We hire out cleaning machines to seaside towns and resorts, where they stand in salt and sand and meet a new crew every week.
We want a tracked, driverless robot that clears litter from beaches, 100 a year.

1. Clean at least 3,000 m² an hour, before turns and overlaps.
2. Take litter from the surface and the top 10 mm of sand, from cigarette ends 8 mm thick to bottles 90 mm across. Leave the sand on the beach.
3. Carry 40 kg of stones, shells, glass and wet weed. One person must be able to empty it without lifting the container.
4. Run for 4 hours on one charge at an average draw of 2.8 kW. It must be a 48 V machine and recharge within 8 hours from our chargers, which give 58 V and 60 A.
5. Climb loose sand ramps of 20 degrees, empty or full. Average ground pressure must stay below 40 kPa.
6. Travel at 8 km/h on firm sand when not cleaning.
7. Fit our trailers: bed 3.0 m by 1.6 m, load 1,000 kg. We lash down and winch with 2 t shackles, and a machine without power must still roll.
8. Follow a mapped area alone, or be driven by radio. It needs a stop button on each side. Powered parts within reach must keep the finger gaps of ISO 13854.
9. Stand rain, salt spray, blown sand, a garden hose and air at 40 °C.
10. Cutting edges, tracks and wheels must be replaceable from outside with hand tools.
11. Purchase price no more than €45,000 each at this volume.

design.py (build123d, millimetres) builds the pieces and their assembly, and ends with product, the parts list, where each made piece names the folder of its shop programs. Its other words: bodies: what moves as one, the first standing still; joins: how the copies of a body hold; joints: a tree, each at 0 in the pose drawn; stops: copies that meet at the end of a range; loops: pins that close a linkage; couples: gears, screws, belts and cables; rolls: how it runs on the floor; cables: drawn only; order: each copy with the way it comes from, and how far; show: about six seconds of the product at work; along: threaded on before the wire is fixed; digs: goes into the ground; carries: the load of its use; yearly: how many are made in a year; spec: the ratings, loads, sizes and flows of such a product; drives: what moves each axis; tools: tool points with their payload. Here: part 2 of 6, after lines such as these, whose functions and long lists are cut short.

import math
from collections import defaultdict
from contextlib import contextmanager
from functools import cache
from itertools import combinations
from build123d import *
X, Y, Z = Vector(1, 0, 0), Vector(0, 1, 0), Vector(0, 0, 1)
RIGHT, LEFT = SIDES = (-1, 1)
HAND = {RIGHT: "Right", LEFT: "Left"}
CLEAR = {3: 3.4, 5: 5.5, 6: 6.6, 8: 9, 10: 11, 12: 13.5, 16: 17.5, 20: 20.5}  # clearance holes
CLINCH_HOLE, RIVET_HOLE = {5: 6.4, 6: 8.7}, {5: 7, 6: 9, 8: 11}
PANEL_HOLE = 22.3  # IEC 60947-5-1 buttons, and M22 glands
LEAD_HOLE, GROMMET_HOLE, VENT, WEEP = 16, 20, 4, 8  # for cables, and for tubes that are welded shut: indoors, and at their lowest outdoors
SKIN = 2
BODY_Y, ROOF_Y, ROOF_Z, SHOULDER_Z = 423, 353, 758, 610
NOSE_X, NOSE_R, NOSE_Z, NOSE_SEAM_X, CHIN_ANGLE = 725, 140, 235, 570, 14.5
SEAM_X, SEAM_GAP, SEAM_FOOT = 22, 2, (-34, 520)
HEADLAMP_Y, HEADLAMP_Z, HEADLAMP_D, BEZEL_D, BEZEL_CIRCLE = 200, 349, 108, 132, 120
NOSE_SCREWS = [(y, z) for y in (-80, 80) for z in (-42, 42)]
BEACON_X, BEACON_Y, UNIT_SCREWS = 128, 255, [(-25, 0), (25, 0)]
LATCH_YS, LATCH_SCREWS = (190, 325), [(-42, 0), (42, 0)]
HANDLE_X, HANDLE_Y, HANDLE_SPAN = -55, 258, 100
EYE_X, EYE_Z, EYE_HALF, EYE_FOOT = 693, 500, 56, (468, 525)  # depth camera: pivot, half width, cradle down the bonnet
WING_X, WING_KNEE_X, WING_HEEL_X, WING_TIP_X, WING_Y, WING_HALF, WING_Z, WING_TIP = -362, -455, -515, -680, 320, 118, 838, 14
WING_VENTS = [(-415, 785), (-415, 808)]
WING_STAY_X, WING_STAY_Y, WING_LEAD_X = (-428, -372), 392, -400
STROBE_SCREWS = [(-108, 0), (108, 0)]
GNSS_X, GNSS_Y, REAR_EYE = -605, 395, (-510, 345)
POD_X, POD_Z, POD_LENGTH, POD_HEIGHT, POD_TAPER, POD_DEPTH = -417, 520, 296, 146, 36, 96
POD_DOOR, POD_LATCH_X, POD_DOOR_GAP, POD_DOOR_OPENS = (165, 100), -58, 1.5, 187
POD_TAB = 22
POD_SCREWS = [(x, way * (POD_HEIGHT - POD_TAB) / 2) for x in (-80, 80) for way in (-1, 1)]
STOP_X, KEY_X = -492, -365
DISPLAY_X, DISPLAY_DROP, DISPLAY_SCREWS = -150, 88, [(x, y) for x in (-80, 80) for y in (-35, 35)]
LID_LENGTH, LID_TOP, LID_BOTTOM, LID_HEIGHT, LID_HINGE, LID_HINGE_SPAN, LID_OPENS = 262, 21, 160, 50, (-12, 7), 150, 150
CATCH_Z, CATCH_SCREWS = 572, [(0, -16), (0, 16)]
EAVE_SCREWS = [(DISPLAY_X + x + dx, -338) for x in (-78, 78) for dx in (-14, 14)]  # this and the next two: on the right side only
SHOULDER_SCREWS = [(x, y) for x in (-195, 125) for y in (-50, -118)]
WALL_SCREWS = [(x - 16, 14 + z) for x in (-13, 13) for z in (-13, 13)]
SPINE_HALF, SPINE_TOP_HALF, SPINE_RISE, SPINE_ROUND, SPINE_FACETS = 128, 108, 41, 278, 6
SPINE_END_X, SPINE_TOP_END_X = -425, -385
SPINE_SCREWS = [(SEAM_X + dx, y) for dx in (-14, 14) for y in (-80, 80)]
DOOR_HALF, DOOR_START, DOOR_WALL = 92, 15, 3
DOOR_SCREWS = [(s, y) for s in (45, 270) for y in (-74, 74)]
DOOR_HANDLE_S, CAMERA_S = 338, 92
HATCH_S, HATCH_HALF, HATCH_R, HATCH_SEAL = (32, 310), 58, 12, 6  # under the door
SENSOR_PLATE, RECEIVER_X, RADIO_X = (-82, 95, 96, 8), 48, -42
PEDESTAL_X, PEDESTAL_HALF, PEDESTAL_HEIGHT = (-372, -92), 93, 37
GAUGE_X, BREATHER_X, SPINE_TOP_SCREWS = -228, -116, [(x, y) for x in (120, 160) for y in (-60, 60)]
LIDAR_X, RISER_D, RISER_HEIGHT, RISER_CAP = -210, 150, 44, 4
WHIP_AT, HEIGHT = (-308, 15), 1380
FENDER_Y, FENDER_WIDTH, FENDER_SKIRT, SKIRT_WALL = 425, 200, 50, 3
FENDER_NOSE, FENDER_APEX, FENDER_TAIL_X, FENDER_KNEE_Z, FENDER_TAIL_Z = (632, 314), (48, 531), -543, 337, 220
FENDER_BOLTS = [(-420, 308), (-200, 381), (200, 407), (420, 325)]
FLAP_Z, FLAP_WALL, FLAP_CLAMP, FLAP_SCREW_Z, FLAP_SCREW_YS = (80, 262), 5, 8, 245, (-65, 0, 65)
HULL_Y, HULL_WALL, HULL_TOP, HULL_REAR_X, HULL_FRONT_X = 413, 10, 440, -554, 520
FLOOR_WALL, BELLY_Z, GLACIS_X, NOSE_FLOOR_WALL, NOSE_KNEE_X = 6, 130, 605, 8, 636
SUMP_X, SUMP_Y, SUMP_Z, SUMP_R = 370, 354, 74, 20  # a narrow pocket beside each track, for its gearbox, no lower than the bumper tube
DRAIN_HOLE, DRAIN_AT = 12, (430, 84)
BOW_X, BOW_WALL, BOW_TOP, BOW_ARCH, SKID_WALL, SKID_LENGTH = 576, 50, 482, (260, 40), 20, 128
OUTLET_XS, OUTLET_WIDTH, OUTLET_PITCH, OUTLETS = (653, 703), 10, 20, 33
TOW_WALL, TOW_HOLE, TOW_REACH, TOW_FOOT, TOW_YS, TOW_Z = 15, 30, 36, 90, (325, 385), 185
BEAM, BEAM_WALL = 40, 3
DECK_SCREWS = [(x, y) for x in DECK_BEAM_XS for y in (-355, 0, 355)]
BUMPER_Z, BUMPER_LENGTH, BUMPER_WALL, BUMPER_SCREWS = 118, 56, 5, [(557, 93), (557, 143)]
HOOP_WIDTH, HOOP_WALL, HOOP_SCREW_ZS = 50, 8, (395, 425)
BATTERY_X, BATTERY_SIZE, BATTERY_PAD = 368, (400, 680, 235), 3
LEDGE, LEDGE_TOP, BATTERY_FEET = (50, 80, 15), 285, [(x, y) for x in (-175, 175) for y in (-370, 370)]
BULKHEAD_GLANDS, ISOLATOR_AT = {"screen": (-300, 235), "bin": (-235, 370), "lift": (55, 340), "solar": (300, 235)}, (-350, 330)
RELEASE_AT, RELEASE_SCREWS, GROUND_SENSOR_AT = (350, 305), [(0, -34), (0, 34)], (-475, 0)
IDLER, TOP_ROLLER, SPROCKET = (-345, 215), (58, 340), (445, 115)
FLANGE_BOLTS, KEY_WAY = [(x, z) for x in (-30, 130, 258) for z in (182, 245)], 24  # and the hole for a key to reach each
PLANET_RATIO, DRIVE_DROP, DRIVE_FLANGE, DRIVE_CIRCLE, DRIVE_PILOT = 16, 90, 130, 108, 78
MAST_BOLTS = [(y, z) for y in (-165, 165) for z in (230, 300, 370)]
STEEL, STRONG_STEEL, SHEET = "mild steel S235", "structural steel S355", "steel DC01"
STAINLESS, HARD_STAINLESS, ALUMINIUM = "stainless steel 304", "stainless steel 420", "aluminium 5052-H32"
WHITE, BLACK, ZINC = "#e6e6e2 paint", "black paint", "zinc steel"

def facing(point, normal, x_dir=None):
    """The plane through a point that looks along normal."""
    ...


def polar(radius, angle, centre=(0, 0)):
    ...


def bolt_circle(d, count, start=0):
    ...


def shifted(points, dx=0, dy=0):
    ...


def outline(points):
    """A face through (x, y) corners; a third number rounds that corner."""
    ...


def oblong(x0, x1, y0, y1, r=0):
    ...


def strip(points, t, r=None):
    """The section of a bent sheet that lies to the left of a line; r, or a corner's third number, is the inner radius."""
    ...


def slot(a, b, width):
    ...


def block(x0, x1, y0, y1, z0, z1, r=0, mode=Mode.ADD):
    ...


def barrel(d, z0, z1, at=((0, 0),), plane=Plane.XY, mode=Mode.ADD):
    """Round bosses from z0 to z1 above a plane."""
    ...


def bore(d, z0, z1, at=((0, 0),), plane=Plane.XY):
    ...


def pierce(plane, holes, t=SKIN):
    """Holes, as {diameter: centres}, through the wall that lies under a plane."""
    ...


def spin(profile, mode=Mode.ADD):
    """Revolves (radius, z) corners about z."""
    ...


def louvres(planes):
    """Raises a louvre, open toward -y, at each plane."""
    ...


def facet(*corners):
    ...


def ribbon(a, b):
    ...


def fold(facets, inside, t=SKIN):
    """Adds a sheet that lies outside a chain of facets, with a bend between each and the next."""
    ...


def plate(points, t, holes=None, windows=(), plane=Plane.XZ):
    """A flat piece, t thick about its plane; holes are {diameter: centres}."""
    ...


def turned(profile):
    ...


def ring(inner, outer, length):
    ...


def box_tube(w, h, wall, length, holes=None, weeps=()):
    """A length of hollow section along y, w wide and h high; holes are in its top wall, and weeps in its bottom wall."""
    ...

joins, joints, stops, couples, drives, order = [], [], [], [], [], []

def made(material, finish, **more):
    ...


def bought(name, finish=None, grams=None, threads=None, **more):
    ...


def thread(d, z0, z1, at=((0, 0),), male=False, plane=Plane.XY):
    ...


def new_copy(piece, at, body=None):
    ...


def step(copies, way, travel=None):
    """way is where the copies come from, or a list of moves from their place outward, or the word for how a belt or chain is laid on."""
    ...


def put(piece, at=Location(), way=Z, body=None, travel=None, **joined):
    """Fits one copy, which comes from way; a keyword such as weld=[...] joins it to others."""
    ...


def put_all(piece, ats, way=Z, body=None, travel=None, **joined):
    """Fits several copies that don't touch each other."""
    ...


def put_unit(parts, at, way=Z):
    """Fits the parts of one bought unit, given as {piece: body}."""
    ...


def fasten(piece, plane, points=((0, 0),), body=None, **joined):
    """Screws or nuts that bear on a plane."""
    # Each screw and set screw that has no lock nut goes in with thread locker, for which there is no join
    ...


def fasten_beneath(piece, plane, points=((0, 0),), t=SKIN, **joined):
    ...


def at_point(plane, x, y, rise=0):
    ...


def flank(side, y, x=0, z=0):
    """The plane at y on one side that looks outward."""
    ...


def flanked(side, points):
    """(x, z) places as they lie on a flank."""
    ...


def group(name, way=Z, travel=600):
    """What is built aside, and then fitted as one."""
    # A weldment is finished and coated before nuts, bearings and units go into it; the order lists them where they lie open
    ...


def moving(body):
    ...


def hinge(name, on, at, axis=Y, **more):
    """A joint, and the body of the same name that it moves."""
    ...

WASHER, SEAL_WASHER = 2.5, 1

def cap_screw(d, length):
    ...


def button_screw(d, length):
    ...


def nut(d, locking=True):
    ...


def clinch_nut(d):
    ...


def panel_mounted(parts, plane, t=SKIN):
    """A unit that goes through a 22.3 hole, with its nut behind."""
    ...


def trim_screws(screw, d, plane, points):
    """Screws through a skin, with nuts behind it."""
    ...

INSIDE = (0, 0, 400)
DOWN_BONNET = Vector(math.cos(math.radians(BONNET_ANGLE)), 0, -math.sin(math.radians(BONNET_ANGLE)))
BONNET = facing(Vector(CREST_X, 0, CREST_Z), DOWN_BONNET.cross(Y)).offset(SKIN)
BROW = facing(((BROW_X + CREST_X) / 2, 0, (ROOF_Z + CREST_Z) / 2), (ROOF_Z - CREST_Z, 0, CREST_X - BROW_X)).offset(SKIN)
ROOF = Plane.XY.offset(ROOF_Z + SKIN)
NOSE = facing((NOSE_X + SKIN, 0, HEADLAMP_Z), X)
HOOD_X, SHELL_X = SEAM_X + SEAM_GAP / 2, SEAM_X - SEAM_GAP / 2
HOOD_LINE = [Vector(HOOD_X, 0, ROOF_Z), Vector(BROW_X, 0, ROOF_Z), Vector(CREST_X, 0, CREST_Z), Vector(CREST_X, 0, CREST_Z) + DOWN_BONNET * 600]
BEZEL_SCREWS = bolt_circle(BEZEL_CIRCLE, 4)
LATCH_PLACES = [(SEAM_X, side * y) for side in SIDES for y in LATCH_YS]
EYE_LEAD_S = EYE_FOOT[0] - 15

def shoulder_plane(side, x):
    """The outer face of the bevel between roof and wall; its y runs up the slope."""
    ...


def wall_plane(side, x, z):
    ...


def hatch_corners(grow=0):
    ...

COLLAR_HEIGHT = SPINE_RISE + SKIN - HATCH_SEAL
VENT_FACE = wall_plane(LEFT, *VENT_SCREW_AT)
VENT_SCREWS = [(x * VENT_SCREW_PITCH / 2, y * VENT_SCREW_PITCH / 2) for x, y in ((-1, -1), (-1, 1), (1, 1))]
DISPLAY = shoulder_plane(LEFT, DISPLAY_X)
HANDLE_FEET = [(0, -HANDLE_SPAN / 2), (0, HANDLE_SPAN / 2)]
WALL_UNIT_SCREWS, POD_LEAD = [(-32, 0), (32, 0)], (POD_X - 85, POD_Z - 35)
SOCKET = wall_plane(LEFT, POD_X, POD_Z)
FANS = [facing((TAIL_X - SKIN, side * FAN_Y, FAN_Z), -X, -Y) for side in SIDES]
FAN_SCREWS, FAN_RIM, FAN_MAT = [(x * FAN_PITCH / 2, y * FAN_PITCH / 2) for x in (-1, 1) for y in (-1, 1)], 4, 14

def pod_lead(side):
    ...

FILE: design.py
@bought("stainless bow handle, 100 centres", "stainless steel", 75, thread(5, 0, 10, HANDLE_FEET))
def make_handle():
    half = HANDLE_SPAN / 2
    with BuildPart() as part:
        extrude(Plane.YZ * strip([(-half + 4, 8), (-half + 18, 32), (half - 18, 32), (half - 4, 8)], 7, 4), 5, both=True)
        barrel(14, 0, 13, HANDLE_FEET)
        bore(5, 0, 10, HANDLE_FEET)
    return part.part


WING_FLOOR_Z = ROOF_Z + SKIN
WING_RISE = (WING_Z - WING_TIP - WING_FLOOR_Z) / (WING_KNEE_X - WING_TIP_X)
WING_INSIDE = (WING_KNEE_X, 0, WING_Z - 30)
WING_TOP = Plane.XY.offset(WING_Z + SKIN)
STROBE = facing((WING_X, 0, (WING_Z + WING_FLOOR_Z) / 2), X)


def wing_vents():
    return [facing((x, side * (WING_HALF + SKIN), z), Y * side, X * -side) for side in SIDES for x, z in WING_VENTS]


def wing_belly(x):
    return WING_FLOOR_Z + (WING_KNEE_X - x) * WING_RISE


def wing_fittings(side):
    """The antenna, and on the left the rear camera."""
    return {"Satellite antenna": (GNSS_X, side * GNSS_Y), **({"Rear camera": REAR_EYE} if side == LEFT else {})}


def wing_top(side, vented):
    """Swept back from its inner heel to its outer tip."""
    ends = [(WING_HEEL_X, -side * WING_HALF), (WING_TIP_X, side * WING_HALF)]
    walls = [facet(*((x, y, z) for x, z in ((WING_X, WING_Z), (end, WING_Z), (end, wing_belly(end)), (WING_KNEE_X, WING_FLOOR_Z), (WING_X, WING_FLOOR_Z)))) for end, y in ends]
    sweep = [(end, y - math.copysign(5, y)) for end, y in ends]
    top = facet(*((x, y, WING_Z) for x, y in (ends[0], *sweep, ends[1], *((WING_X, y) for _, y in ends[::-1]))))
    with BuildPart() as part:
        fold([walls[0], top, walls[1]], WING_INSIDE)
        pierce(WING_TOP, {PANEL_HOLE: shifted(wing_fittings(side).values(), 0, -side * WING_Y)})
        if vented:
            louvres(wing_vents())
    return part.part


@made(SHEET, WHITE)
def make_right_wing(vented=True):
    return wing_top(RIGHT, vented)


@made(SHEET, WHITE)
def make_left_wing(vented=True):
    return wing_top(LEFT, vented)


def wing_floor(side):
    """Folds up at the front for the strobe, and at the back to close the wing."""
    y = side * (WING_HALF - 2.2)
    top, front, knee = ([(x, -y, z), (x, y, z)] for x, z in ((WING_X - SKIN, WING_Z), (WING_X - SKIN, WING_FLOOR_Z + SKIN), (WING_KNEE_X, WING_FLOOR_Z + SKIN)))
    sweep = [(x, across, wing_belly(x) + SKIN) for x, across in ((WING_HEEL_X + 5, -y), (WING_TIP_X + 3, y))]
    foot = [Edge.make_line(*sweep).position_at(share) for share in (0.02, 0.98)]
    with BuildPart() as part:
        fold([*ribbon(*zip(top, front, knee, sweep)), facet(*foot, *((p.X, p.Y, WING_Z) for p in foot[::-1]))], WING_INSIDE)
        pierce(Plane.XY.offset(WING_FLOOR_Z + SKIN), {GROMMET_HOLE + 12: [(WING_LEAD_X, 0)]})
        pierce(STROBE, {CLINCH_HOLE[5]: STROBE_SCREWS, LEAD_HOLE: [(0, 0)]})
    return part.part


@made(SHEET, WHITE)
def make_right_wing_floor():
    return wing_floor(RIGHT)


@made(SHEET, WHITE)
def make_left_wing_floor():
    return wing_floor(LEFT)


def shoulder_height(y):
    """How high the bevel's outer face lies at y."""
    plane = shoulder_plane(LEFT, 0)
    return plane.origin.Z - (y - plane.origin.Y) * plane.z_dir.Y / plane.z_dir.Z


@made(SHEET, WHITE)
def make_wing_stay():
    return plate(oblong(*WING_STAY_X, shoulder_height(WING_STAY_Y), WING_FLOOR_Z), SKIN)


@made(SHEET, WHITE)
def make_wing_gusset():
    inner = ROOF_Y + 3
    return plate([(WING_STAY_Y, WING_FLOOR_Z), (inner, WING_FLOOR_Z), (inner, shoulder_height(inner)), (WING_STAY_Y, shoulder_height(WING_STAY_Y))], SKIN, plane=Plane.YZ)


STROBE_UNIT, STROBE_PITCH = "red, white and blue LED strobe, 24 V 12 W", 67
STROBE_LEDS = [(14 * (column - 1.5), 18 * row) for column in range(4) for row in (-1, 0, 1)]


@bought(STROBE_UNIT, "#e8e2cc plastic", 300)
def make_strobe_case():
    with BuildPart() as part:
        block(-120, 120, -38, 38, 0, 6, 4)
        block(-101, 101, -38, 38, 6, 20, 4)
        block(-31, 31, -31, 31, 20, 24, 6)
        barrel(11, 24, 26, STROBE_LEDS)
        bore(CLEAR[5], 0, 6, STROBE_SCREWS)
    return part.part


def strobe_lens():
    with BuildPart() as part:
        block(-32, 32, -33, 33, 20, 25, 6)
        barrel(11, 25, 27, STROBE_LEDS)
    return part.part


@bought(STROBE_UNIT, "#e01818 plastic", 25)
def make_strobe_red_lens():
    return strobe_lens()


@bought(STROBE_UNIT, "#1840d0 plastic", 25)
def make_strobe_blue_lens():
    return strobe_lens()


@bought("GNSS survey antenna, 5 V", "white plastic", 380, thread(22, 0, -10, male=True))
def make_satellite_antenna():
    return turned([(0, -10), (11, -10), (11, 0), (24, 0), (26, 6), (72, 16), (74, 18), (74, 24), (70, 26), (40, 44, 80), (0, 48)])


@bought("rear view camera in a stirrup, 12 V 2 W", "black plastic", 180, thread(22, 0, -10, male=True))
def make_rear_camera():
    with BuildPart() as part:
        spin([(0, -10), (11, -10), (11, 0), (20, 0), (20, 5), (10, 8), (10, 16), (0, 16)])
        extrude(Plane.YZ * strip([(-25, 52), (-25, 14), (25, 14), (25, 52)], 2), 12, both=True)
        barrel(12, -29, 29, [(0, 44)], Plane.XZ)
        block(-22, 22, -22, 22, 24, 62, 6)
        barrel(26, -29, -22, [(0, 44)], Plane.YZ)
    return part.part


def pod_corners(grow=0):
    a, b = POD_LENGTH / 2 + grow / math.cos(math.atan2(POD_TAPER, POD_HEIGHT / 2)), POD_HEIGHT / 2 + grow
    c = a - POD_TAPER * b / (POD_HEIGHT / 2)
    return [(-c, -b, 24 + grow), (-a, 0, 40 + grow), (-c, b, 24 + grow), (c, b, 24 + grow), (a, 0, 40 + grow), (c, -b, 24 + grow)]


def pod_band(buttons):
    """Rolled from one strip, with its seam underneath."""
    with BuildPart() as part:
        extrude(Plane.XZ * strip([(-0.25, -POD_HEIGHT / 2), *pod_corners(), (0.25, -POD_HEIGHT / 2)], SKIN), POD_DEPTH / 2, both=True)
        pierce(Plane.XY.offset(POD_HEIGHT / 2 + SKIN), {PANEL_HOLE: [(x - POD_X, 0) for x in buttons]})
    return part.part


@made(SHEET, WHITE)
def make_right_pod_band():
    return pod_band([STOP_X])


@made(SHEET, WHITE)
def make_left_pod_band():
    return pod_band([STOP_X, KEY_X])


POD_HINGE_X, POD_HINGE_RISE, POD_HINGE_SCREWS = (POD_DOOR[0] + POD_DOOR_GAP) / 2, 4.2, [(9, -20), (9, 20)]


def door_corners(grow=0):
    w, h = POD_DOOR[0] / 2 + grow, POD_DOOR[1] / 2 + grow
    return [(-w, -h, 16 + grow), (w, -h, 3), (w, h, 3), (-w, h, 16 + grow)]


@made(SHEET, WHITE)
def make_pod_face():
    return plate(pod_corners(SKIN), SKIN, {CLEAR[5]: shifted(POD_HINGE_SCREWS, POD_HINGE_X)}, [outline(door_corners(POD_DOOR_GAP))])


@made(SHEET, WHITE)
def make_pod_sill():
    """The door shuts against it, and the latch's cam turns in behind it"""
    return plate(door_corners(18), SKIN, {CLEAR[5]: shifted(POD_HINGE_SCREWS, POD_HINGE_X)}, [outline(oblong(-76, 74, -42, 42, 10))])


@made(SHEET, WHITE)
def make_pod_tab():
    return plate(oblong(-15, 15, -POD_TAB / 2, POD_TAB / 2), SKIN, {CLINCH_HOLE[6]: [(0, 0)]}, plane=Plane.XY)


@made(SHEET, WHITE)
def make_pod_door():
    return plate(door_corners(), SKIN, {PANEL_HOLE: [(POD_LATCH_X, 0)]})


POD_HINGE = "door hinge 8 x 60, one leaf to bolt on and one to weld on"


@bought(POD_HINGE, WHITE, threads=thread(5, 0, 6, POD_HINGE_SCREWS), material=STEEL)
def make_door_hinge_pin():
    with BuildPart() as part:
        barrel(4, -30, 30, [(0, POD_HINGE_RISE)], Plane.XZ)
        for y0, y1 in ((-30, -10.1), (10.1, 30)):
            barrel(8, y0, y1, [(0, POD_HINGE_RISE)], Plane.XZ)
            block(1, 14, y0, y1, 0, 6)
        bore(5, 0, 6, POD_HINGE_SCREWS)
    return part.part


@bought(POD_HINGE, WHITE, material=STEEL)
def make_door_hinge_knuckle():
    with BuildPart() as part:
        barrel(8, -10, 10, [(0, POD_HINGE_RISE)], Plane.XZ)
        block(-12, -1, -10, 10, 0, 3)
        bore(4.1, -10, 10, [(0, POD_HINGE_RISE)], Plane.XZ)
    return part.part


POD_LATCH, CAM_SEAT, CAM_WALL = "quarter-turn cam latch 22 mm with flush handle and detent", -13, 3


@bought(POD_LATCH, "chrome", 50, thread(22, 0, -12, male=True))
def make_latch_body():
    with BuildPart() as part:
        block(-13, 13, -32, 32, 0, 3, 4)
        barrel(22, -12, 0)
        bore(12.1, -12, 3)
    return part.part


@bought(POD_LATCH, "chrome", 30, thread(5, CAM_SEAT - CAM_WALL + 0.5, -5))
def make_latch_handle():
    with BuildPart() as part:
        block(-8, 8, -28, 20, 3.1, 7, 3)
        barrel(12, CAM_SEAT, 3.1)
        block(-4, 4, -4, 4, CAM_SEAT - CAM_WALL + 0.5, CAM_SEAT)
        bore(5, CAM_SEAT - CAM_WALL, -5)
    return part.part


@bought("cranked latch cam, 30 long, for a square of 8", ZINC, material=STEEL)
def make_latch_cam():
    with BuildPart() as part:
        extrude(Plane.XZ * strip([(9, CAM_SEAT), (-15, CAM_SEAT), (-20, -2 * SKIN), (-30, -2 * SKIN)], CAM_WALL, 1), 8, both=True)
        block(-4.05, 4.05, -4.05, 4.05, CAM_SEAT - CAM_WALL, CAM_SEAT, mode=Mode.SUBTRACT)
    return part.part


@bought("flush handle with M6 stud", "chrome", 60, thread(6, 0, -10, male=True))
def make_door_handle():
    with BuildPart() as part:
        block(-11, 11, -32, 32, 0, 4, 4)
        block(-7, 7, -27, 8, 4, 7, 3)
        barrel(13, 4, 6, [(0, 20)])
        barrel(6, -10, 0)
    return part.part


STOP_BUTTON = "emergency stop button 22 mm, two normally closed contacts 24 V 3 A"


@bought(STOP_BUTTON, "black plastic", 45, thread(22, 0, -12, male=True))
def make_stop_switch():
    return turned([(0, -40), (10, -40), (10, -12), (11, -12), (11, 0), (15, 0), (15, 10), (0, 10)])


@bought(STOP_BUTTON, "#e01818 plastic", 15)
def make_stop_mushroom():
    return turned([(0, 10), (14, 10), (14, 28), (25, 31), (25, 41, 4), (0, 45)])


KEY_SWITCH = "key switch 22 mm with weather cap, 48 V 2 A"


@bought(KEY_SWITCH, "#1840a0 plastic", 50, thread(22, 0, -12, male=True))
def make_key_switch():
    return turned([(0, -40), (10, -40), (10, -12), (11, -12), (11, 0), (20, 0), (20, 10), (0, 10)])


@bought(KEY_SWITCH, "white plastic", 8)
def make_key_cap():
    return turned([(0, 10), (14, 10), (13, 36, 3), (0, 36)])


@bought("rugged touch display 8 inch, 12 V 8 W", "black plastic", 950, thread(5, 0, 12, DISPLAY_SCREWS))
def make_display():
    with BuildPart() as part:
        block(-108, 108, -58, 62, 0, 36, 14)
        fillet(part.edges().group_by(Axis.Z)[-1], 4)
        block(-92, 92, -44, 50, 34, 36, 3, Mode.SUBTRACT)
        barrel(18, 58, 64, [(x, 16) for x in (-45, 0, 45)], Plane.XZ)
        bore(5, 0, 12, DISPLAY_SCREWS)
    return part.part


LID_LINE = [(-LID_TOP, 0), (-LID_TOP, LID_HEIGHT), (18 - LID_BOTTOM, LID_HEIGHT), (-LID_BOTTOM, LID_HEIGHT - 18), (-LID_BOTTOM, 0)]


@made(SHEET, WHITE)
def make_display_lid():
    with BuildPart() as part:
        extrude(Plane.YZ * strip(LID_LINE, SKIN), LID_LENGTH / 2, both=True)
    return part.part


@made(SHEET, WHITE)
def make_display_lid_end():
    return plate([LID_LINE[0], *((*p, 2 * SKIN) for p in LID_LINE[1:-1]), LID_LINE[-1]], SKIN, plane=Plane.YZ)


LID_HINGE_UNIT, HINGE_SCREWS = "torque hinge 10 x 54, 0.8 N m from disc springs on its pin, one half to bolt on and one to weld on", [(x, LID_HINGE[0] + 2) for x in (-26, -10)]


@bought(LID_HINGE_UNIT, WHITE, threads=thread(5, 0, 7, HINGE_SCREWS), material=STEEL)
def make_hinge_pin():
    with BuildPart() as part:
        barrel(10, -34, -0.1, [LID_HINGE], Plane.YZ)
        barrel(5, -0.1, 20.1, [LID_HINGE], Plane.YZ)
        barrel(8, 20.1, 22, [LID_HINGE], Plane.YZ)
        block(-34, -0.1, LID_HINGE[0] - 4, LID_HINGE[0] + 7, 0, LID_HINGE[1] + 1)
        bore(5, 0, 7, HINGE_SCREWS)
    return part.part


@bought(LID_HINGE_UNIT, WHITE, material=STEEL)
def make_hinge_knuckle():
    with BuildPart() as part:
        barrel(10, 0, 20, [LID_HINGE], Plane.YZ)
        block(0, 20, -LID_TOP, LID_HINGE[0], LID_HINGE[1] - 2, LID_HINGE[1] + 3)
        bore(5.1, 0, 20, [LID_HINGE], Plane.YZ)
    return part.part


LID_CATCH, KEEPER_RISE = "stainless turn catch with spring detent", 6


@bought(LID_CATCH, "stainless steel", 45, thread(5, 0, 5.5, CATCH_SCREWS))
def make_catch_base():
    with BuildPart() as part:
        block(-13, 13, -23, 23, 0, 5.5, 3)
        barrel(16, 2, KEEPER_RISE + SKIN - 0.1)
        barrel(6, 2, 13.1)
        barrel(10, 13.1, 14)
        bore(5, 0, 5.5, CATCH_SCREWS)
    return part.part


@bought(LID_CATCH, "stainless steel", 20)
def make_catch_lever():
    with BuildPart() as part:
        extrude(Pos(0, 0, KEEPER_RISE + SKIN) * outline([(-8, -10, 6), (8, -10, 6), (5, 30, 3), (-5, 30, 3)]), 5, dir=Z)
        bore(6.1, 0, 14)
    return part.part


@made(SHEET, WHITE)
def make_lid_keeper():
    """Hangs from the lid's lower edge, behind the catch's lever, and is bent by hand to set the grip"""
    edge = DISPLAY.from_local_coords((0, -LID_BOTTOM))
    top = edge.Z + (BODY_Y + SKIN + KEEPER_RISE - edge.Y) * DISPLAY.z_dir.Z / DISPLAY.z_dir.Y
    return plate([(-15, top), (-15, CATCH_Z + 22, 4), (15, CATCH_Z + 22, 4), (15, top)], SKIN)


# ---------------------------------------------------------------- spine

SPINE_TOP = ROOF.offset(SPINE_RISE + SKIN)
SPINE_SLOPE = BONNET.offset(SPINE_RISE + SKIN)
PEDESTAL = SPINE_TOP.offset(PEDESTAL_HEIGHT + SKIN)
SPINE_INSIDE = (200, 0, 600)
LIDAR_SCREWS = bolt_circle(88, 4, 45)
GAUGE = flank(LEFT, PEDESTAL_HALF + SKIN, GAUGE_X, PEDESTAL_HEIGHT / 2)


def spine_rim(top, side):
    """The corners of the spine's foot or top, from its rear end to where it rounds off."""
    rise, y = SKIN + SPINE_RISE * top, Y * (side * (SPINE_TOP_HALF if top else SPINE_HALF))
    mitres = [corner + (a + b) * (rise / (1 + a.dot(b))) for corner, a, b in ((HOOD_LINE[1], Z, BROW.z_dir), (HOOD_LINE[2], BROW.z_dir, BONNET.z_dir))]
    return [p + y for p in (Vector(SPINE_TOP_END_X if top else SPINE_END_X, 0, ROOF_Z + rise), *mitres, BONNET.from_local_coords((SPINE_ROUND, 0, rise - SKIN)))]


def spine_bow(top):
    return [BONNET.from_local_coords((*polar(SPINE_TOP_HALF if top else SPINE_HALF, -90 + 180 * k / SPINE_FACETS, (SPINE_ROUND, 0)), SPINE_RISE * top)) for k in range(SPINE_FACETS + 1)]


@made(SHEET, BLACK)
def make_spine_top():
    right, left = ([spine_rim(False, side)[0], *spine_rim(True, side)[:3]] for side in SIDES)
    with BuildPart() as part:
        fold([*ribbon(right, left), facet(right[-1], *spine_bow(True), left[-1])], SPINE_INSIDE)
        pierce(SPINE_TOP, {CLEAR[6]: SPINE_SCREWS, CLEAR[5]: SPINE_TOP_SCREWS, 30: [(RADIO_X, 0), (RECEIVER_X, 0)]})
        extrude(SPINE_TOP * outline(oblong(PEDESTAL_X[0] + 25, PEDESTAL_X[1] - 55, -80, 80, 15)), -SKIN, mode=Mode.SUBTRACT)
        pierce(BROW.offset(SPINE_RISE + SKIN), {PANEL_HOLE: [(0, 0)]})
        pierce(SPINE_SLOPE, {CLEAR[6]: DOOR_SCREWS, CLINCH_HOLE[6]: [(DOOR_HANDLE_S, 0)]})
        extrude(SPINE_SLOPE * outline(hatch_corners(6)), -SKIN, mode=Mode.SUBTRACT)
    return part.part


def spine_side(side):
    with BuildPart() as part:
        fold(ribbon(spine_rim(False, side), spine_rim(True, side)), SPINE_INSIDE)
    return part.part


@made(SHEET, BLACK)
def make_right_spine_side():
    return spine_side(RIGHT)


@made(SHEET, BLACK)
def make_left_spine_side():
    return spine_side(LEFT)


@made(SHEET, BLACK)
def make_spine_bow():
    with BuildPart() as part:
        fold(ribbon(spine_bow(False), spine_bow(True)), BONNET.from_local_coords((SPINE_ROUND, 0)))
    return part.part


@made(STEEL, BLACK)
def make_spine_spacer():
    """Carries the spine's screws down to the hood"""
    return ring(8, 14, SPINE_RISE)


@made(SHEET, BLACK)
def make_spine_door():
    end = SPINE_ROUND + DOOR_HALF - 4
    return plate([(DOOR_START, -DOOR_HALF, 8), (end, -DOOR_HALF, DOOR_HALF), (end, DOOR_HALF, DOOR_HALF), (DOOR_START, DOOR_HALF, 8)], DOOR_WALL,
                 {CLEAR[6]: [*DOOR_SCREWS, (DOOR_HANDLE_S, 0)], CLEAR[5]: shifted(UNIT_SCREWS, CAMERA_S), LEAD_HOLE: [(CAMERA_S, 0)]}, plane=Plane.XY)


@bought("red push button 22 mm, safety reset, 24 V 3 A", "#c01820 plastic", 35, thread(22, 0, -12, male=True))
def make_reset_button():
    return turned([(0, -32), (10, -32), (10, -12), (11, -12), (11, 0), (14, 0), (14, 8), (11, 8), (11, 14), (16, 16), (16, 22, 3), (0, 24)])


CAMERA = "camera on a pan head with geared servo motor, 12 V 10 W"


@bought(CAMERA, "white plastic", 450, thread(5, 0, 12, UNIT_SCREWS))
def make_camera_base():
    with BuildPart() as part:
        spin([(0, 0), (46, 0), (49, 25, 60), (46, 104), (20, 104), (20, 116), (0, 116)])
        bore(5, 0, 12, UNIT_SCREWS)
    return part.part


@bought(CAMERA, "white plastic", 400)
def make_camera_head():
    # The lens also tilts inside the head; only the pan is a joint
    with BuildPart() as part:
        spin([(20.1, 104.2), (41, 104.2), (41, 178, 30), (0, 182), (0, 116.1), (20.1, 116.1)])
        barrel(52, 0, 46, [(0, 148)], Plane.YZ)
        bore(38, 42, 46, [(0, 148)], Plane.YZ)
    return part.part


@bought(CAMERA, "black plastic", 10)
def make_camera_window():
    with BuildPart() as part:
        barrel(38, 42, 45, [(0, 148)], Plane.YZ)
    return part.part


def pedestal_corners(grow=0):
    (rear, front), y = PEDESTAL_X, PEDESTAL_HALF + grow
    return [(rear - grow, y, 18 + grow), (front + grow, y, y - 4), (front + grow, -y, y - 4), (rear - grow, -y, 18 + grow)]


@made(SHEET, BLACK)
def make_pedestal_band():
    with BuildPart() as part:
        extrude(strip([(PEDESTAL_X[0], 0.25), *pedestal_corners(), (PEDESTAL_X[0], -0.25)], SKIN), PEDESTAL_HEIGHT, dir=Z)
        pierce(GAUGE, {PANEL_HOLE: [(0, 0)]})
    return part.part


@bought("battery gauge with CAN, M22 neck, 12 V 1 W", "black plastic", 60, thread(22, 0, -12, male=True))
def make_battery_gauge():
    with BuildPart() as part:
        block(-30, 30, -15, 15, 0, 5, 4)
        block(-16, 24, -10, 10, 4, 5, 1, Mode.SUBTRACT)
        barrel(4, 5, 6, [(-23, -6), (-23, 6)])
        barrel(22, -12, 0)
    return part.part


@bought("membrane breather M22 with a splash cap", "black plastic", 25, thread(22, 0, -12, male=True))
def make_breather():
    return turned([(0, -12), (11, -12), (11, 0), (14, 0), (14, 6), (12, 6), (12, 10), (15, 10), (15, 30, 3), (0, 30)])


@made(SHEET, BLACK)
def make_pedestal_top():
    return plate(pedestal_corners(SKIN), SKIN, {RISER_D - 26: [(LIDAR_X, 0)], PANEL_HOLE: [WHIP_AT, (BREATHER_X, 0)]}, plane=Plane.XY)


@made(STEEL, BLACK)
def make_lidar_riser():
    return ring(RISER_D - 6, RISER_D, RISER_HEIGHT)


@made(STEEL, BLACK)
def make_lidar_seat():
    with BuildPart() as part:
        barrel(RISER_D, 0, RISER_CAP)
        pierce(Plane.XY.offset(RISER_CAP), {CLEAR[5]: LIDAR_SCREWS, 24: [(0, 0)]}, RISER_CAP)
    return part.part


LIDAR = "32-beam lidar with brushless scan motor, 12 V 12 W"


@bought(LIDAR, "aluminium", 380, thread(5, 0, 12, LIDAR_SCREWS))
def make_lidar_base():
    with BuildPart() as part:
        spin([(0, 0), (55, 0), (55, 33), (10, 33), (10, 60), (0, 60)])
        bore(5, 0, 12, LIDAR_SCREWS)
    return part.part


@bought(LIDAR, "#1c6870 plastic", 70)
def make_lidar_window():
    return turned([(51, 33), (54, 33), (54, 94), (51, 94)])


@bought(LIDAR, "aluminium", 170)
def make_lidar_cap():
    return turned([(0, 94), (55, 94), (55, 115, 4), (0, 115)])


@bought(LIDAR, "black plastic", 380)
def make_lidar_rotor():
    with BuildPart() as part:
        spin([(10.05, 33.2), (46, 33.2), (46, 90), (0, 90), (0, 60.1), (10.05, 60.1)])
        bore(30, 36, 47, [(-17, 64), (17, 64)], Plane.YZ)
    return part.part


@bought("sprung whip antenna 433 MHz", "stainless steel", 210, thread(22, 0, -10, male=True))
def make_whip_antenna():
    top = HEIGHT - PEDESTAL.origin.Z
    coils = [(r, 70 + 8 * k + dz) for k in range(14) for r, dz in ((8, 0), (10, 4))]
    return turned([(0, -10), (11, -10), (11, 0), (15, 0), (15, 8), (11, 12), (11, 66), *coils, (6, 190), (3.5, 205), (2.5, top - 8), (4, top - 6), (4, top), (0, top)])


SENSOR_FEET = [(0, -52), (0, 52)]


@made(ALUMINIUM, "aluminium")
def make_sensor_plate():
    x0, x1, half, t = SENSOR_PLATE
    return plate(oblong(x0, x1, -half, half, 6), t, {CLEAR[6]: SPINE_SCREWS, 24: [(RADIO_X, 0), (RECEIVER_X, 0)], 5: shifted(SENSOR_FEET, RADIO_X) + shifted(SENSOR_FEET, RECEIVER_X)}, plane=Plane.XY)


def sensor_box(length, height):
    with BuildPart() as part:
        block(-length / 2, length / 2, -60, 60, 0, 4, 4)
        block(-length / 2, length / 2, -43, 43, 4, height, 4)
        bore(CLEAR[5], 0, 4, SENSOR_FEET)
    return part.part


@bought("dual-antenna GNSS receiver with inertial unit, 12 V 4 W", "#ddd8c0 paint", 260)
def make_satellite_receiver():
    return sensor_box(62, 40)

@bought("remote control receiver with CAN and two stop contacts, 12 V 2 W", "black plastic", 190)
def make_radio_receiver():
    return sensor_box(70, 32)


# ---------------------------------------------------------------- fenders

def fender_line(drop=0):
    """The fender's top from tail to nose, or the line that far inside it."""
    points = [Vector(FENDER_TAIL_X, FENDER_TAIL_Z), Vector(FENDER_TAIL_X, FENDER_KNEE_Z), Vector(*FENDER_APEX), Vector(*FENDER_NOSE)]
    rights = [(b - a).cross(Z).normalized() for a, b in zip(points, points[1:])]
    moves = [rights[0], *((a + b) / (1 + a.dot(b)) for a, b in zip(rights, rights[1:])), rights[-1]]
    return [(*tuple(p + move * drop)[:2], max(r - drop, 20) if r else 0) for p, move, r in zip(points, moves, (0, 85, 200, 0))]


FLAP_X = FENDER_TAIL_X + SKIN
FLAP_HOLES = [(y, FLAP_SCREW_Z) for y in FLAP_SCREW_YS]


@made(SHEET, WHITE)
def make_fender():
    with BuildPart() as part:
        extrude(Plane.XZ * strip(fender_line(SKIN), SKIN), FENDER_WIDTH / 2, both=True)
        pierce(Plane.YZ.offset(FLAP_X), {CLEAR[6]: FLAP_HOLES})
    return part.part


@made(SHEET, WHITE)
def make_outer_skirt():
    low = fender_line(FENDER_SKIRT)
    return plate([*fender_line(SKIN), (*low[3][:2], 36), low[2], low[1], (*low[0][:2], 14)], SKIN)


@made(SHEET, WHITE)
def make_inner_skirt():
    """Deeper than the outer one, for the bolts"""
    low, deep = fender_line(FENDER_SKIRT), fender_line(FENDER_SKIRT + 32)
    return plate([*fender_line(SKIN), (*low[3][:2], 36), (500, 310), (455, 293), deep[2], (-440, 284), low[0]], SKIRT_WALL, {CLEAR[8]: FENDER_BOLTS})


@made("rubber EPDM", "black rubber")
def make_mud_flap():
    half = FENDER_WIDTH / 2 - 2 * SKIN
    return plate(oblong(-half, half, *FLAP_Z, 3), FLAP_WALL, {7: FLAP_HOLES}, plane=Plane.YZ)


@made(STEEL, BLACK)
def make_flap_clamp():
    half = FENDER_WIDTH / 2 - 15
    return plate(oblong(-half, half, FLAP_SCREW_Z - 12, FLAP_SCREW_Z + 12, 3), FLAP_CLAMP, {6: FLAP_HOLES}, plane=Plane.YZ)


# ---------------------------------------------------------------- fitting the bodywork

def fit_wing(side, roof, shell):
    at = Pos(0, side * WING_Y)
    strobe = at_point(STROBE, side * WING_Y, 0)
    floor = put(f"{HAND[side]} wing floor", at, weld=[roof])
    fasten_beneath(clinch_nut(5), strobe, STROBE_SCREWS, press=[floor])
    stay = put("Wing stay", Pos(0, side * (WING_STAY_Y + SKIN / 2)), Y * side, weld=[shell, floor])
    put("Wing gusset", Pos(WING_STAY_X[1] - SKIN / 2, 0) * Rot(0, 0, 90 - 90 * side), X, weld=[stay, shell])
    with group(f"{HAND[side].lower()} wing"):
        top = put(f"{HAND[side]} wing", at, weld=[floor])
        fasten_beneath("Weld nut", WING_TOP, wing_fittings(side).values(), weld=[top])
    return strobe


def fit_pod_door(side, face, front, sill):
    name, latch = f"{HAND[side].lower()} pod door", f"{HAND[side].lower()} pod latch"
    leaf, lock = at_point(face, POD_HINGE_X, 0), at_point(face, POD_LATCH_X, 0)
    with group(name, face.z_dir), moving(name):
        door = put("Pod door", Pos(face.offset(-SKIN / 2).origin), face.z_dir)
        _, knuckle = put_unit({"Door hinge pin": "tractor", "Door hinge knuckle": None}, leaf, face.z_dir)
        joins.append([knuckle, door, "weld"])
        unit = put_unit({"Latch body": None, "Latch handle": latch}, lock, face.z_dir)
        fasten_beneath("Panel nut", lock)
    fasten_beneath(button_screw(5, 10), leaf, POD_HINGE_SCREWS, 2 * SKIN, travel=120)
    cam = put("Latch cam", lock, -face.z_dir, latch)
    fasten_beneath(button_screw(5, 8), lock, t=CAM_WALL - CAM_SEAT, body=latch, travel=120)
    hinge(name, "tractor", leaf.offset(POD_HINGE_RISE).origin, Z * -side, range=[0, POD_DOOR_OPENS], after={latch: 90}, holds_by=[cam, sill])
    hinge(latch, name, lock.origin, face.z_dir, range=[0, 90], holds_by=unit)
    stops.extend([{"joint": name, "at": 0, "between": [door, sill]}, {"joint": name, "at": POD_DOOR_OPENS, "between": [door, front]}])


def fit_pod(side):
    """Built on the bench through its open back, bedded on sealant, and screwed on from inside the shell."""
    wall = flank(side, BODY_Y + SKIN, POD_X, POD_Z)
    middle, face = wall.offset(POD_DEPTH / 2).origin, wall.offset(POD_DEPTH + SKIN)
    with group(f"{HAND[side].lower()} pod", wall.z_dir):
        band = put(f"{HAND[side]} pod band", Pos(middle))
        front = put("Pod face", Pos(face.offset(-SKIN / 2).origin), wall.z_dir, weld=[band])
        sill = put("Pod sill", Pos(face.offset(-1.5 * SKIN).origin), -wall.z_dir, weld=[front])
        for k, place in enumerate(POD_SCREWS, 1):
            with group(f"{HAND[side].lower()} pod tab {k}", -wall.z_dir):
                tab = put("Pod tab", at_point(wall, *place, SKIN / 2), weld=[band])
                fasten(clinch_nut(6), wall.offset(SKIN), [place], press=[tab])
        top = facing((0, middle.Y, POD_Z + POD_HEIGHT / 2 + SKIN), Z)
        panel_mounted(["Stop switch", "Stop mushroom"], at_point(top, STOP_X, 0))
        if side == LEFT:
            panel_mounted(["Key switch", "Key cap"], at_point(top, KEY_X, 0))
        fit_pod_door(side, face, front, sill)
    fasten_beneath(button_screw(6, 10), wall, POD_SCREWS)


def fit_display(shell):
    screen, catch = at_point(DISPLAY, 0, -DISPLAY_DROP), wall_plane(LEFT, DISPLAY_X, CATCH_Z)
    put("Display", screen, screen.z_dir)
    fasten_beneath(button_screw(5, 10), screen, DISPLAY_SCREWS)
    with group("display lid", DISPLAY.z_dir), moving("display lid"):
        lid = put("Display lid", DISPLAY, DISPLAY.z_dir)
        put("Lid keeper", Pos(DISPLAY_X, BODY_Y + 1.5 * SKIN + KEEPER_RISE), -Z, weld=[lid])
        for way in (-1, 1):
            put("Display lid end", at_point(DISPLAY, way * (LID_LENGTH + SKIN) / 2, 0), DISPLAY.x_dir * way, weld=[lid])
            pin, knuckle = put_unit({"Hinge pin": "tractor", "Hinge knuckle": None}, at_point(DISPLAY, way * LID_HINGE_SPAN / 2, 0), DISPLAY.y_dir)
            joins.append([knuckle, lid, "weld"])
    fasten_beneath(button_screw(5, 8), DISPLAY, [p for way in (-1, 1) for p in shifted(HINGE_SCREWS, way * LID_HINGE_SPAN / 2)])
    unit = put_unit({"Catch base": None, "Catch lever": "lid catch"}, catch, -Z)
    fasten_beneath(button_screw(5, 8), catch, CATCH_SCREWS)
    hinge("lid catch", "tractor", catch.origin, range=[0, 90], holds_by=unit)
    hinge("display lid", "tractor", DISPLAY.from_local_coords((0, *LID_HINGE)), X, range=[0, LID_OPENS], after={"lid catch": 90}, holds_by=[pin, knuckle])
    stops.append({"joint": "display lid", "at": 0, "between": [lid, shell]})


def fit_rear_shell():
    with group("rear shell"):
        roof = put("Shell roof")
        fasten_beneath(clinch_nut(5), ROOF, shifted(LATCH_PLACES, LATCH_SCREWS[0][0]), press=[roof])
        for fan in FANS:
            fasten_beneath(clinch_nut(5), fan, FAN_SCREWS, press=[roof])
        shells = {side: put(f"{HAND[side]} shell side", way=Y * side, weld=[roof]) for side in SIDES}
        strobes = {side: fit_wing(side, roof, shells[side]) for side in SIDES}
        for side in SIDES:
            strobe = strobes[side]
            lamp = [new_copy("Strobe case", strobe), *(new_copy(f"Strobe {colour} lens", at_point(strobe, way * STROBE_PITCH, 0)) for colour, way in (("red", side), ("blue", -side)))]
            step(lamp, X)
            fasten(button_screw(5, 12), strobe.offset(6), STROBE_SCREWS)
            for piece, place in wing_fittings(side).items():
                put(piece, at_point(WING_TOP, *place))
            put("Grommet", at_point(ROOF, WING_LEAD_X, side * WING_Y), -Z)
            put("Handle", at_point(ROOF, HANDLE_X, side * HANDLE_Y))
            fasten_beneath(button_screw(5, 10), ROOF, shifted(HANDLE_FEET, HANDLE_X, side * HANDLE_Y))
            put("Grommet", pod_lead(side), Y * -side)
            if side == LEFT:
                put("Charging socket", SOCKET.offset(-SKIN), -SOCKET.z_dir)
                fasten(button_screw(5, 10), SOCKET, WALL_UNIT_SCREWS)
            fit_pod(side)
        for fan in FANS:
            put_unit(dict.fromkeys(["Fan", "Filter mat", "Fan grille"]), fan, -X)
            fasten(button_screw(5, 10), fan.offset(FAN_RIM), FAN_SCREWS)
        put("Window trim", ROOF, -Z)
        trim_screws(cap_screw, 5, ROOF, EAVE_SCREWS)
        trim_screws(button_screw, 3, shoulder_plane(RIGHT, DISPLAY_X), SHOULDER_SCREWS)
        trim_screws(button_screw, 3, wall_plane(RIGHT, DISPLAY_X, CATCH_Z), WALL_SCREWS)
        fit_display(shells[LEFT])


def fit_hood():
    with group("hood", X + Z):
        top = put("Hood top")
        fasten_beneath(clinch_nut(5), ROOF, shifted(LATCH_PLACES, LATCH_SCREWS[1][0]), press=[top])
        fasten_beneath(clinch_nut(6), BONNET, DOOR_SCREWS, press=[top])
        nose = put("Nose", way=X, weld=[top])
        for side in SIDES:
            cheek = put(f"{HAND[side]} hood cheek", way=Y * side + Z * 0.5, weld=[top, nose])
            put(f"{HAND[side]} hood wall", way=Y * side, weld=[cheek, nose])
            slope = shoulder_plane(side, HOOD_X).offset(SKIN / 2)
            put("Shoulder trim", Plane(slope.origin, X, slope.z_dir * -side), slope.z_dir, weld=[cheek])
        put("Eye cradle", way=BONNET.z_dir, weld=[top])
        middle = at_point(BONNET, sum(HATCH_S) / 2, 0).location
        collar = put("Hatch collar", middle, BONNET.z_dir, weld=[top])
        put("Hatch collar", middle * Rot(0, 0, 180), BONNET.z_dir, weld=[top, collar])
        put("Hatch seal", BONNET.offset(COLLAR_HEIGHT), BONNET.z_dir, travel=30, clamp=[collar])
        put("Sealing grommet", at_point(BONNET, EYE_LEAD_S, 0), -BONNET.z_dir)
        put_unit({"Eye case": None, "Eye window": None}, Pos(EYE_X, 0, EYE_Z))
        trim_screws(button_screw, 3, NOSE, NOSE_SCREWS)
        trim_screws(cap_screw, 5, VENT_FACE, VENT_SCREWS)
        for side in SIDES:
            fasten(button_screw(8, 12), flank(side, EYE_HALF + SKIN, EYE_X, EYE_Z))
            lamp = at_point(NOSE, side * HEADLAMP_Y, 0)
            put_unit({"Headlamp reflector": None, "Headlamp lens": None}, lamp.offset(-SKIN), -X)
            put("Headlamp bezel", lamp, X)
            fasten(button_screw(5, 20), lamp.offset(SKIN), BEZEL_SCREWS)
            fasten_beneath(nut(5), lamp, BEZEL_SCREWS, SKIN + 9)
            beacon = at_point(ROOF, BEACON_X, side * BEACON_Y)
            put_unit({"Beacon base": None, "Beacon lens": None}, beacon)
            fasten_beneath(button_screw(5, 10), beacon, UNIT_SCREWS)
    for x, y in LATCH_PLACES:
        put("Hood latch", at_point(ROOF, x, y))
    screws = fasten(button_screw(5, 10), ROOF.offset(2), [p for place in LATCH_PLACES for p in shifted(LATCH_SCREWS, *place)])
    stops.append({"joint": "display lid", "at": LID_OPENS, "between": ["Display lid-1", screws[-2]]})  # about upright


def fit_fender(side):
    middle = FENDER_Y + FENDER_WIDTH / 2
    with group(f"{HAND[side].lower()} fender", Y * side):
        fender = put("Fender", Pos(0, side * middle))
        put("Inner skirt", Pos(0, side * (FENDER_Y + SKIRT_WALL / 2)), -Z, weld=[fender])
        put("Outer skirt", Pos(0, side * (FENDER_Y + FENDER_WIDTH - SKIN / 2)), -Z, weld=[fender])
        put("Mud flap", Pos(FLAP_X + FLAP_WALL / 2, side * middle), -Z)
        put("Flap clamp", Pos(FLAP_X + FLAP_WALL + FLAP_CLAMP / 2, side * middle), -Z)
        fasten(button_screw(6, 16), facing((FENDER_TAIL_X, side * middle, FLAP_SCREW_Z), -X), [(y, 0) for y in FLAP_SCREW_YS])
    fasten(button_screw(8, 16), flank(side, FENDER_Y + SKIRT_WALL), flanked(side, FENDER_BOLTS))


def fit_spine():
    with group("spine"):
        top = put("Spine top")
        fasten_beneath(clinch_nut(6), SPINE_SLOPE, [(DOOR_HANDLE_S, 0)], press=[top])
        put_all("Spine spacer", [at_point(ROOF, *p) for p in SPINE_SCREWS], -Z, weld=[top])
        put_all("Spine spacer", [at_point(BONNET, *p) for p in DOOR_SCREWS], -BONNET.z_dir, weld=[top])
        sides = [put(f"{HAND[side]} spine side", way=Y * side, weld=[top]) for side in SIDES]
        put("Spine bow", way=DOWN_BONNET, weld=[top, *sides])
        band = put("Pedestal band", SPINE_TOP, weld=[top])
        with group("pedestal top"):
            cover = put("Pedestal top", PEDESTAL.offset(-SKIN / 2), weld=[band])
            fasten_beneath("Weld nut", PEDESTAL, [(BREATHER_X, 0)], weld=[cover])
        riser = put("Lidar riser", at_point(PEDESTAL, LIDAR_X, 0), weld=[cover])
        put("Lidar seat", at_point(PEDESTAL, LIDAR_X, 0, RISER_HEIGHT), weld=[riser])
        seat = at_point(PEDESTAL, LIDAR_X, 0, RISER_HEIGHT + RISER_CAP)
        put_unit({"Lidar base": None, "Lidar window": None, "Lidar cap": None, "Lidar rotor": hinge("lidar scan", "tractor", seat.from_local_coords((0, 0, 45)), Z)}, seat)
        fasten_beneath(button_screw(5, 12), seat, LIDAR_SCREWS, RISER_CAP)
        panel_mounted(["Whip antenna"], at_point(PEDESTAL, *WHIP_AT))
        panel_mounted(["Reset button"], BROW.offset(SPINE_RISE + SKIN))
        panel_mounted(["Battery gauge"], Plane(SPINE_TOP.location * GAUGE.location))
        put("Breather", at_point(PEDESTAL, BREATHER_X, 0))
        trim_screws(button_screw, 5, SPINE_TOP, SPINE_TOP_SCREWS)
    put("Sensor plate", SPINE_TOP.offset(SENSOR_PLATE[3] / 2))
    shelf = SPINE_TOP.offset(SENSOR_PLATE[3])
    fasten("Sealing washer", shelf, SPINE_SCREWS)
    fasten(cap_screw(6, 60), shelf.offset(SEAL_WASHER), SPINE_SCREWS)
    for piece, x in (("Radio receiver", RADIO_X), ("Satellite receiver", RECEIVER_X)):
        put(piece, at_point(shelf, x, 0))
        fasten(button_screw(5, 10), at_point(shelf, x, 0, 4), SENSOR_FEET)
    plug_in("hood")
    plug_in("spine")
    door, camera = SPINE_SLOPE.offset(DOOR_WALL), at_point(SPINE_SLOPE, CAMERA_S, 0, DOOR_WALL)
    with group("spine door", door.z_dir):
        put("Spine door", door.offset(-DOOR_WALL / 2), door.z_dir)
        pan = hinge("camera pan", "tractor", camera.from_local_coords((0, 0, 110)), camera.z_dir, range=[-170, 170])
        put_unit({"Camera base": None, "Camera head": pan, "Camera window": pan}, camera, door.z_dir)
        fasten_beneath(button_screw(5, 12), camera, UNIT_SCREWS, DOOR_WALL)
    fasten("Sealing washer", door, DOOR_SCREWS)
    fasten(button_screw(6, 55), door.offset(SEAL_WASHER), DOOR_SCREWS)
    fasten("Door handle", door, [(DOOR_HANDLE_S, 0)])


# ---------------------------------------------------------------- hull

HULL_FACE = HULL_Y + HULL_WALL
HULL_BACK_X, HULL_NOSE_X = HULL_REAR_X - HULL_WALL, HULL_FRONT_X + FLOOR_WALL
FLOOR_Z = BELLY_Z + FLOOR_WALL
HOUSING_SCREWS = [polar(DRIVE_CIRCLE / 2, 48 * k - 120) for k in range(6)]  # x points up; none lies under the shaft
HOOP_SCREWS = [(SEAM_X, z) for z in HOOP_SCREW_ZS]
NOSE_FLOOR_Z, KEEL_Z = NOSE_Z + 17, SUMP_Z - FLOOR_WALL
GLACIS_LINE = [(GLACIS_X, NOSE_FLOOR_Z), (HULL_FRONT_X - FLOOR_WALL, FLOOR_Z)]
UP_GLACIS = Vector(GLACIS_X - GLACIS_LINE[1][0], 0, NOSE_FLOOR_Z - FLOOR_Z).normalized()
SKID = facing(Vector(GLACIS_X, 0, NOSE_FLOOR_Z) - UP_GLACIS * (SKID_LENGTH / 2 + 3), Y.cross(UP_GLACIS), UP_GLACIS).offset(FLOOR_WALL)
CHIN = facing((NOSE_KNEE_X, 0, NOSE_FLOOR_Z + NOSE_FLOOR_WALL), Z.rotate(Axis.Y, -CHIN_ANGLE))


@made(STEEL, WHITE)
def make_hull_side():
    ear, brow, edge = HULL_NOSE_X + BUMPER_LENGTH, BOW_X + 8, BELLY_Z - 6
    corners = [(HULL_BACK_X, HULL_TOP), (400, HULL_TOP, 20), (brow, 312, 20), (brow, NOSE_Z + 5, 6), (HULL_NOSE_X + 6, NOSE_Z + 5, 6), (HULL_NOSE_X + 6, BUMPER_Z + 50, 4),
               (ear, BUMPER_Z + 50, 4), (ear, KEEL_Z, 4), (SUMP_X, KEEL_Z, 30), (315, edge, 20), (HULL_BACK_X, edge, 6)]
    return plate(corners, HULL_WALL, {DRIVE_PILOT + 0.4: [SPROCKET], CLEAR[8]: shifted([(x, z) for z, x in HOUSING_SCREWS], *SPROCKET), CLEAR[12]: FLANGE_BOLTS,
                                      CLEAR[10]: BUMPER_SCREWS, 8: FENDER_BOLTS + HOOP_SCREWS})


@made(STEEL, WHITE)
def make_hull_floor():
    """Lies high enough for bottles to pass under it to the sifter, and slopes up to the nose."""
    with BuildPart() as part:
        extrude(Plane.XZ * strip([*GLACIS_LINE, (HULL_REAR_X, FLOOR_Z)], FLOOR_WALL, 8), HULL_Y, both=True)
        pierce(Plane.XY.offset(FLOOR_Z), {PANEL_HOLE: [GROUND_SENSOR_AT]}, FLOOR_WALL)
        for side in SIDES:
            block(SUMP_X - FLOOR_WALL, NOSE_X, *sorted((side * (SUMP_Y - FLOOR_WALL), side * HULL_FACE)), 0, HULL_TOP, mode=Mode.SUBTRACT)
    return part.part


@made(STEEL, WHITE)
def make_sump_band():
    """A skid under the gearbox, behind the bumper tube."""
    line = [(HULL_FRONT_X, NOSE_FLOOR_Z), (HULL_FRONT_X, SUMP_Z), (SUMP_X, SUMP_Z), (SUMP_X, FLOOR_Z)]
    with BuildPart() as part:
        extrude(Plane.XZ * strip(line, FLOOR_WALL, SUMP_R), (HULL_Y - SUMP_Y) / 2, both=True)
    return part.part


@made(STEEL, WHITE)
def make_sump_side():
    rear, knee, r = SUMP_X - FLOOR_WALL, HULL_FRONT_X - FLOOR_WALL, SUMP_R + FLOOR_WALL
    corners = [(rear, FLOOR_Z), (rear, KEEL_Z, r), (HULL_NOSE_X, KEEL_Z, r), (HULL_NOSE_X, FLOOR_Z, 4), (GLACIS_X + 10, NOSE_FLOOR_Z - 4), (GLACIS_X + 10, NOSE_FLOOR_Z), (knee, NOSE_FLOOR_Z), (knee, FLOOR_Z, 4)]
    return plate(corners, FLOOR_WALL, {DRAIN_HOLE: [DRAIN_AT]})


@bought("umbrella drain valve for a 12 hole in 6 plate, opens outward", "black rubber", material="rubber EPDM")
def make_drain_valve():
    r = DRAIN_HOLE / 2
    return turned([(4, 1), (r + 1, 1), (r + 1, 0), (r, 0), (r, -FLOOR_WALL), (r + 4, -FLOOR_WALL), (r, -FLOOR_WALL - 2), (0, -FLOOR_WALL - 2), (0, -FLOOR_WALL), (4, -FLOOR_WALL)])


@made(STEEL, WHITE)
def make_hull_rear_wall():
    holes = {46: [ISOLATOR_AT, RELEASE_AT], CLEAR[5]: shifted(WALL_UNIT_SCREWS, *ISOLATOR_AT), 6: shifted(RELEASE_SCREWS, *RELEASE_AT)}
    return plate(oblong(-HULL_Y, HULL_Y, BELLY_Z, HULL_TOP), HULL_WALL, {CLEAR[12]: MAST_BOLTS, PANEL_HOLE: list(BULKHEAD_GLANDS.values()), **holes}, plane=Plane.YZ)


@made(STEEL, WHITE)
def make_nose_floor():
    """The cooling air comes up through the notch in its rear edge, and leaves by its slots."""
    x, y, r, notch = NOSE_X - 4, BODY_Y - 4, NOSE_R - 4, SUMP_Y - 2 * FLOOR_WALL
    half = [(x, y, r), (BOW_X + 9, y), (BOW_X + 9, HULL_Y), (HULL_FRONT_X, HULL_Y), (HULL_FRONT_X, notch), (GLACIS_X - 5, notch, 8)]
    plan, top = Solid.extrude(outline(half + [(c[0], -c[1], *c[2:]) for c in half[::-1]]), Z * ROOF_Z), NOSE_FLOOR_Z + NOSE_FLOOR_WALL
    line = [(HULL_FRONT_X - 10, top), (NOSE_KNEE_X, top), polar(NOSE_R, CHIN_ANGLE, (NOSE_KNEE_X, top))]
    outlets = [slot(*((end - NOSE_KNEE_X, OUTLET_PITCH * (k - (OUTLETS - 1) / 2)) for end in OUTLET_XS), OUTLET_WIDTH) for k in range(OUTLETS)]
    with BuildPart() as part:
        fold([face.intersect(plan).faces()[0] for face in ribbon(*([(x, side * BODY_Y, z) for x, z in line] for side in SIDES))], INSIDE, NOSE_FLOOR_WALL)
        extrude([CHIN * outlet for outlet in outlets], -NOSE_FLOOR_WALL, mode=Mode.SUBTRACT)
    return part.part


@made(STEEL, WHITE)
def make_bow_wall():
    """Ties the hull's sides and shields the battery. It is as thick as it takes to balance the raised sifter, and leads the air down through its arch."""
    foot, (arch, rise), shoulder_y = NOSE_FLOOR_Z + NOSE_FLOOR_WALL, BOW_ARCH, ROOF_Y - 3
    half = [(arch, foot + rise, 15), (arch, foot), (HULL_Y, foot), (HULL_Y, 335, 10), (shoulder_y, 365, 15), (shoulder_y, BOW_TOP, 10)]
    return plate(half + [(-c[0], *c[1:]) for c in half[::-1]], BOW_WALL, plane=Plane.YZ)


@made(STEEL, WHITE)
def make_bow_skid():
    """Meets the stones, and takes the pull of the front tow eyes."""
    half = SUMP_Y - FLOOR_WALL
    return plate(oblong(-SKID_LENGTH / 2, SKID_LENGTH / 2, -half, half), SKID_WALL, plane=Plane.XY)


@made(STRONG_STEEL, WHITE)
def make_tow_eye():
    """For a 2 t shackle, to winch the robot or to lash it down."""
    half, r = TOW_FOOT / 2, TOW_HOLE
    corners = [(half, 0), (r, TOW_REACH + r, r - 2), (-r, TOW_REACH + r, r - 2), (-half, 0)]
    return plate(corners, TOW_WALL, {TOW_HOLE: [(0, TOW_REACH)]})


@made(STEEL, WHITE)
def make_deck_beam():
    return box_tube(BEAM, BEAM, BEAM_WALL, 2 * HULL_Y, {RIVET_HOLE[6]: [(0, y) for _, y in DECK_SCREWS[:3]]})


@made(STEEL, WHITE)
def make_rear_stiffener():
    return box_tube(BEAM, BEAM, BEAM_WALL, 2 * HULL_Y, {VENT: [(0, 0)]})


def battery_seat(t, hole):
    """Reaches in from the hull's side, with its hole at the origin."""
    length, width, _ = LEDGE
    outer = HULL_Y - BATTERY_FEET[-1][1]
    return plate([(-length / 2, outer - width, 4), (length / 2, outer - width, 4), (length / 2, outer), (-length / 2, outer)], t, {hole: [(0, 0)]}, plane=Plane.XY)


@made(STEEL, WHITE)
def make_battery_rail():
    return battery_seat(LEDGE[2], 10)


@made("rubber EPDM", "black rubber")
def make_battery_pad():
    """Squeezed down to the washer in its hole."""
    return battery_seat(BATTERY_PAD, 25)


def battery_seats(z):
    return [Pos(BATTERY_X + x, y, z) * Rot(0, 0, 180 * (y < 0)) for x, y in BATTERY_FEET]


@made(STEEL, WHITE)
def make_bumper_tube():
    middle = HULL_NOSE_X + BUMPER_LENGTH / 2
    return box_tube(100, 50, BUMPER_WALL, BUMPER_LENGTH, {CLEAR[10]: [(z - BUMPER_Z, x - middle) for x, z in BUMPER_SCREWS]})


@made(STEEL, WHITE)
def make_body_hoop():
    """Carries hood, rear shell and spine at their seam."""
    half = [(HULL_Y, HOOP_SCREW_ZS[0] - 14), (HULL_Y, SHOULDER_Z - 2), (ROOF_Y - 8, ROOF_Z)]
    with BuildPart() as part:
        extrude(Plane.YZ * strip(half + [(-y, z) for y, z in half[::-1]], HOOP_WALL, 10), HOOP_WIDTH / 2, both=True)
        pierce(Plane.XY.offset(ROOF_Z), {6: shifted(SPINE_SCREWS, -SEAM_X)}, HOOP_WALL)
        for side in SIDES:
            pierce(flank(side, HULL_Y), {CLEAR[8]: flanked(side, shifted(HOOP_SCREWS, -SEAM_X))}, HOOP_WALL)
    return part.part


@bought("self-adhesive sealing strip 2.5 x 2", "black rubber", material="rubber EPDM")
def make_seam_seal():
    """Hood and rear shell squeeze it by a fifth."""
    with BuildPart() as part:
        block(-1.25, 1.25, 20 - ROOF_Y, ROOF_Y - 20, 0, SKIN)
    return part.part
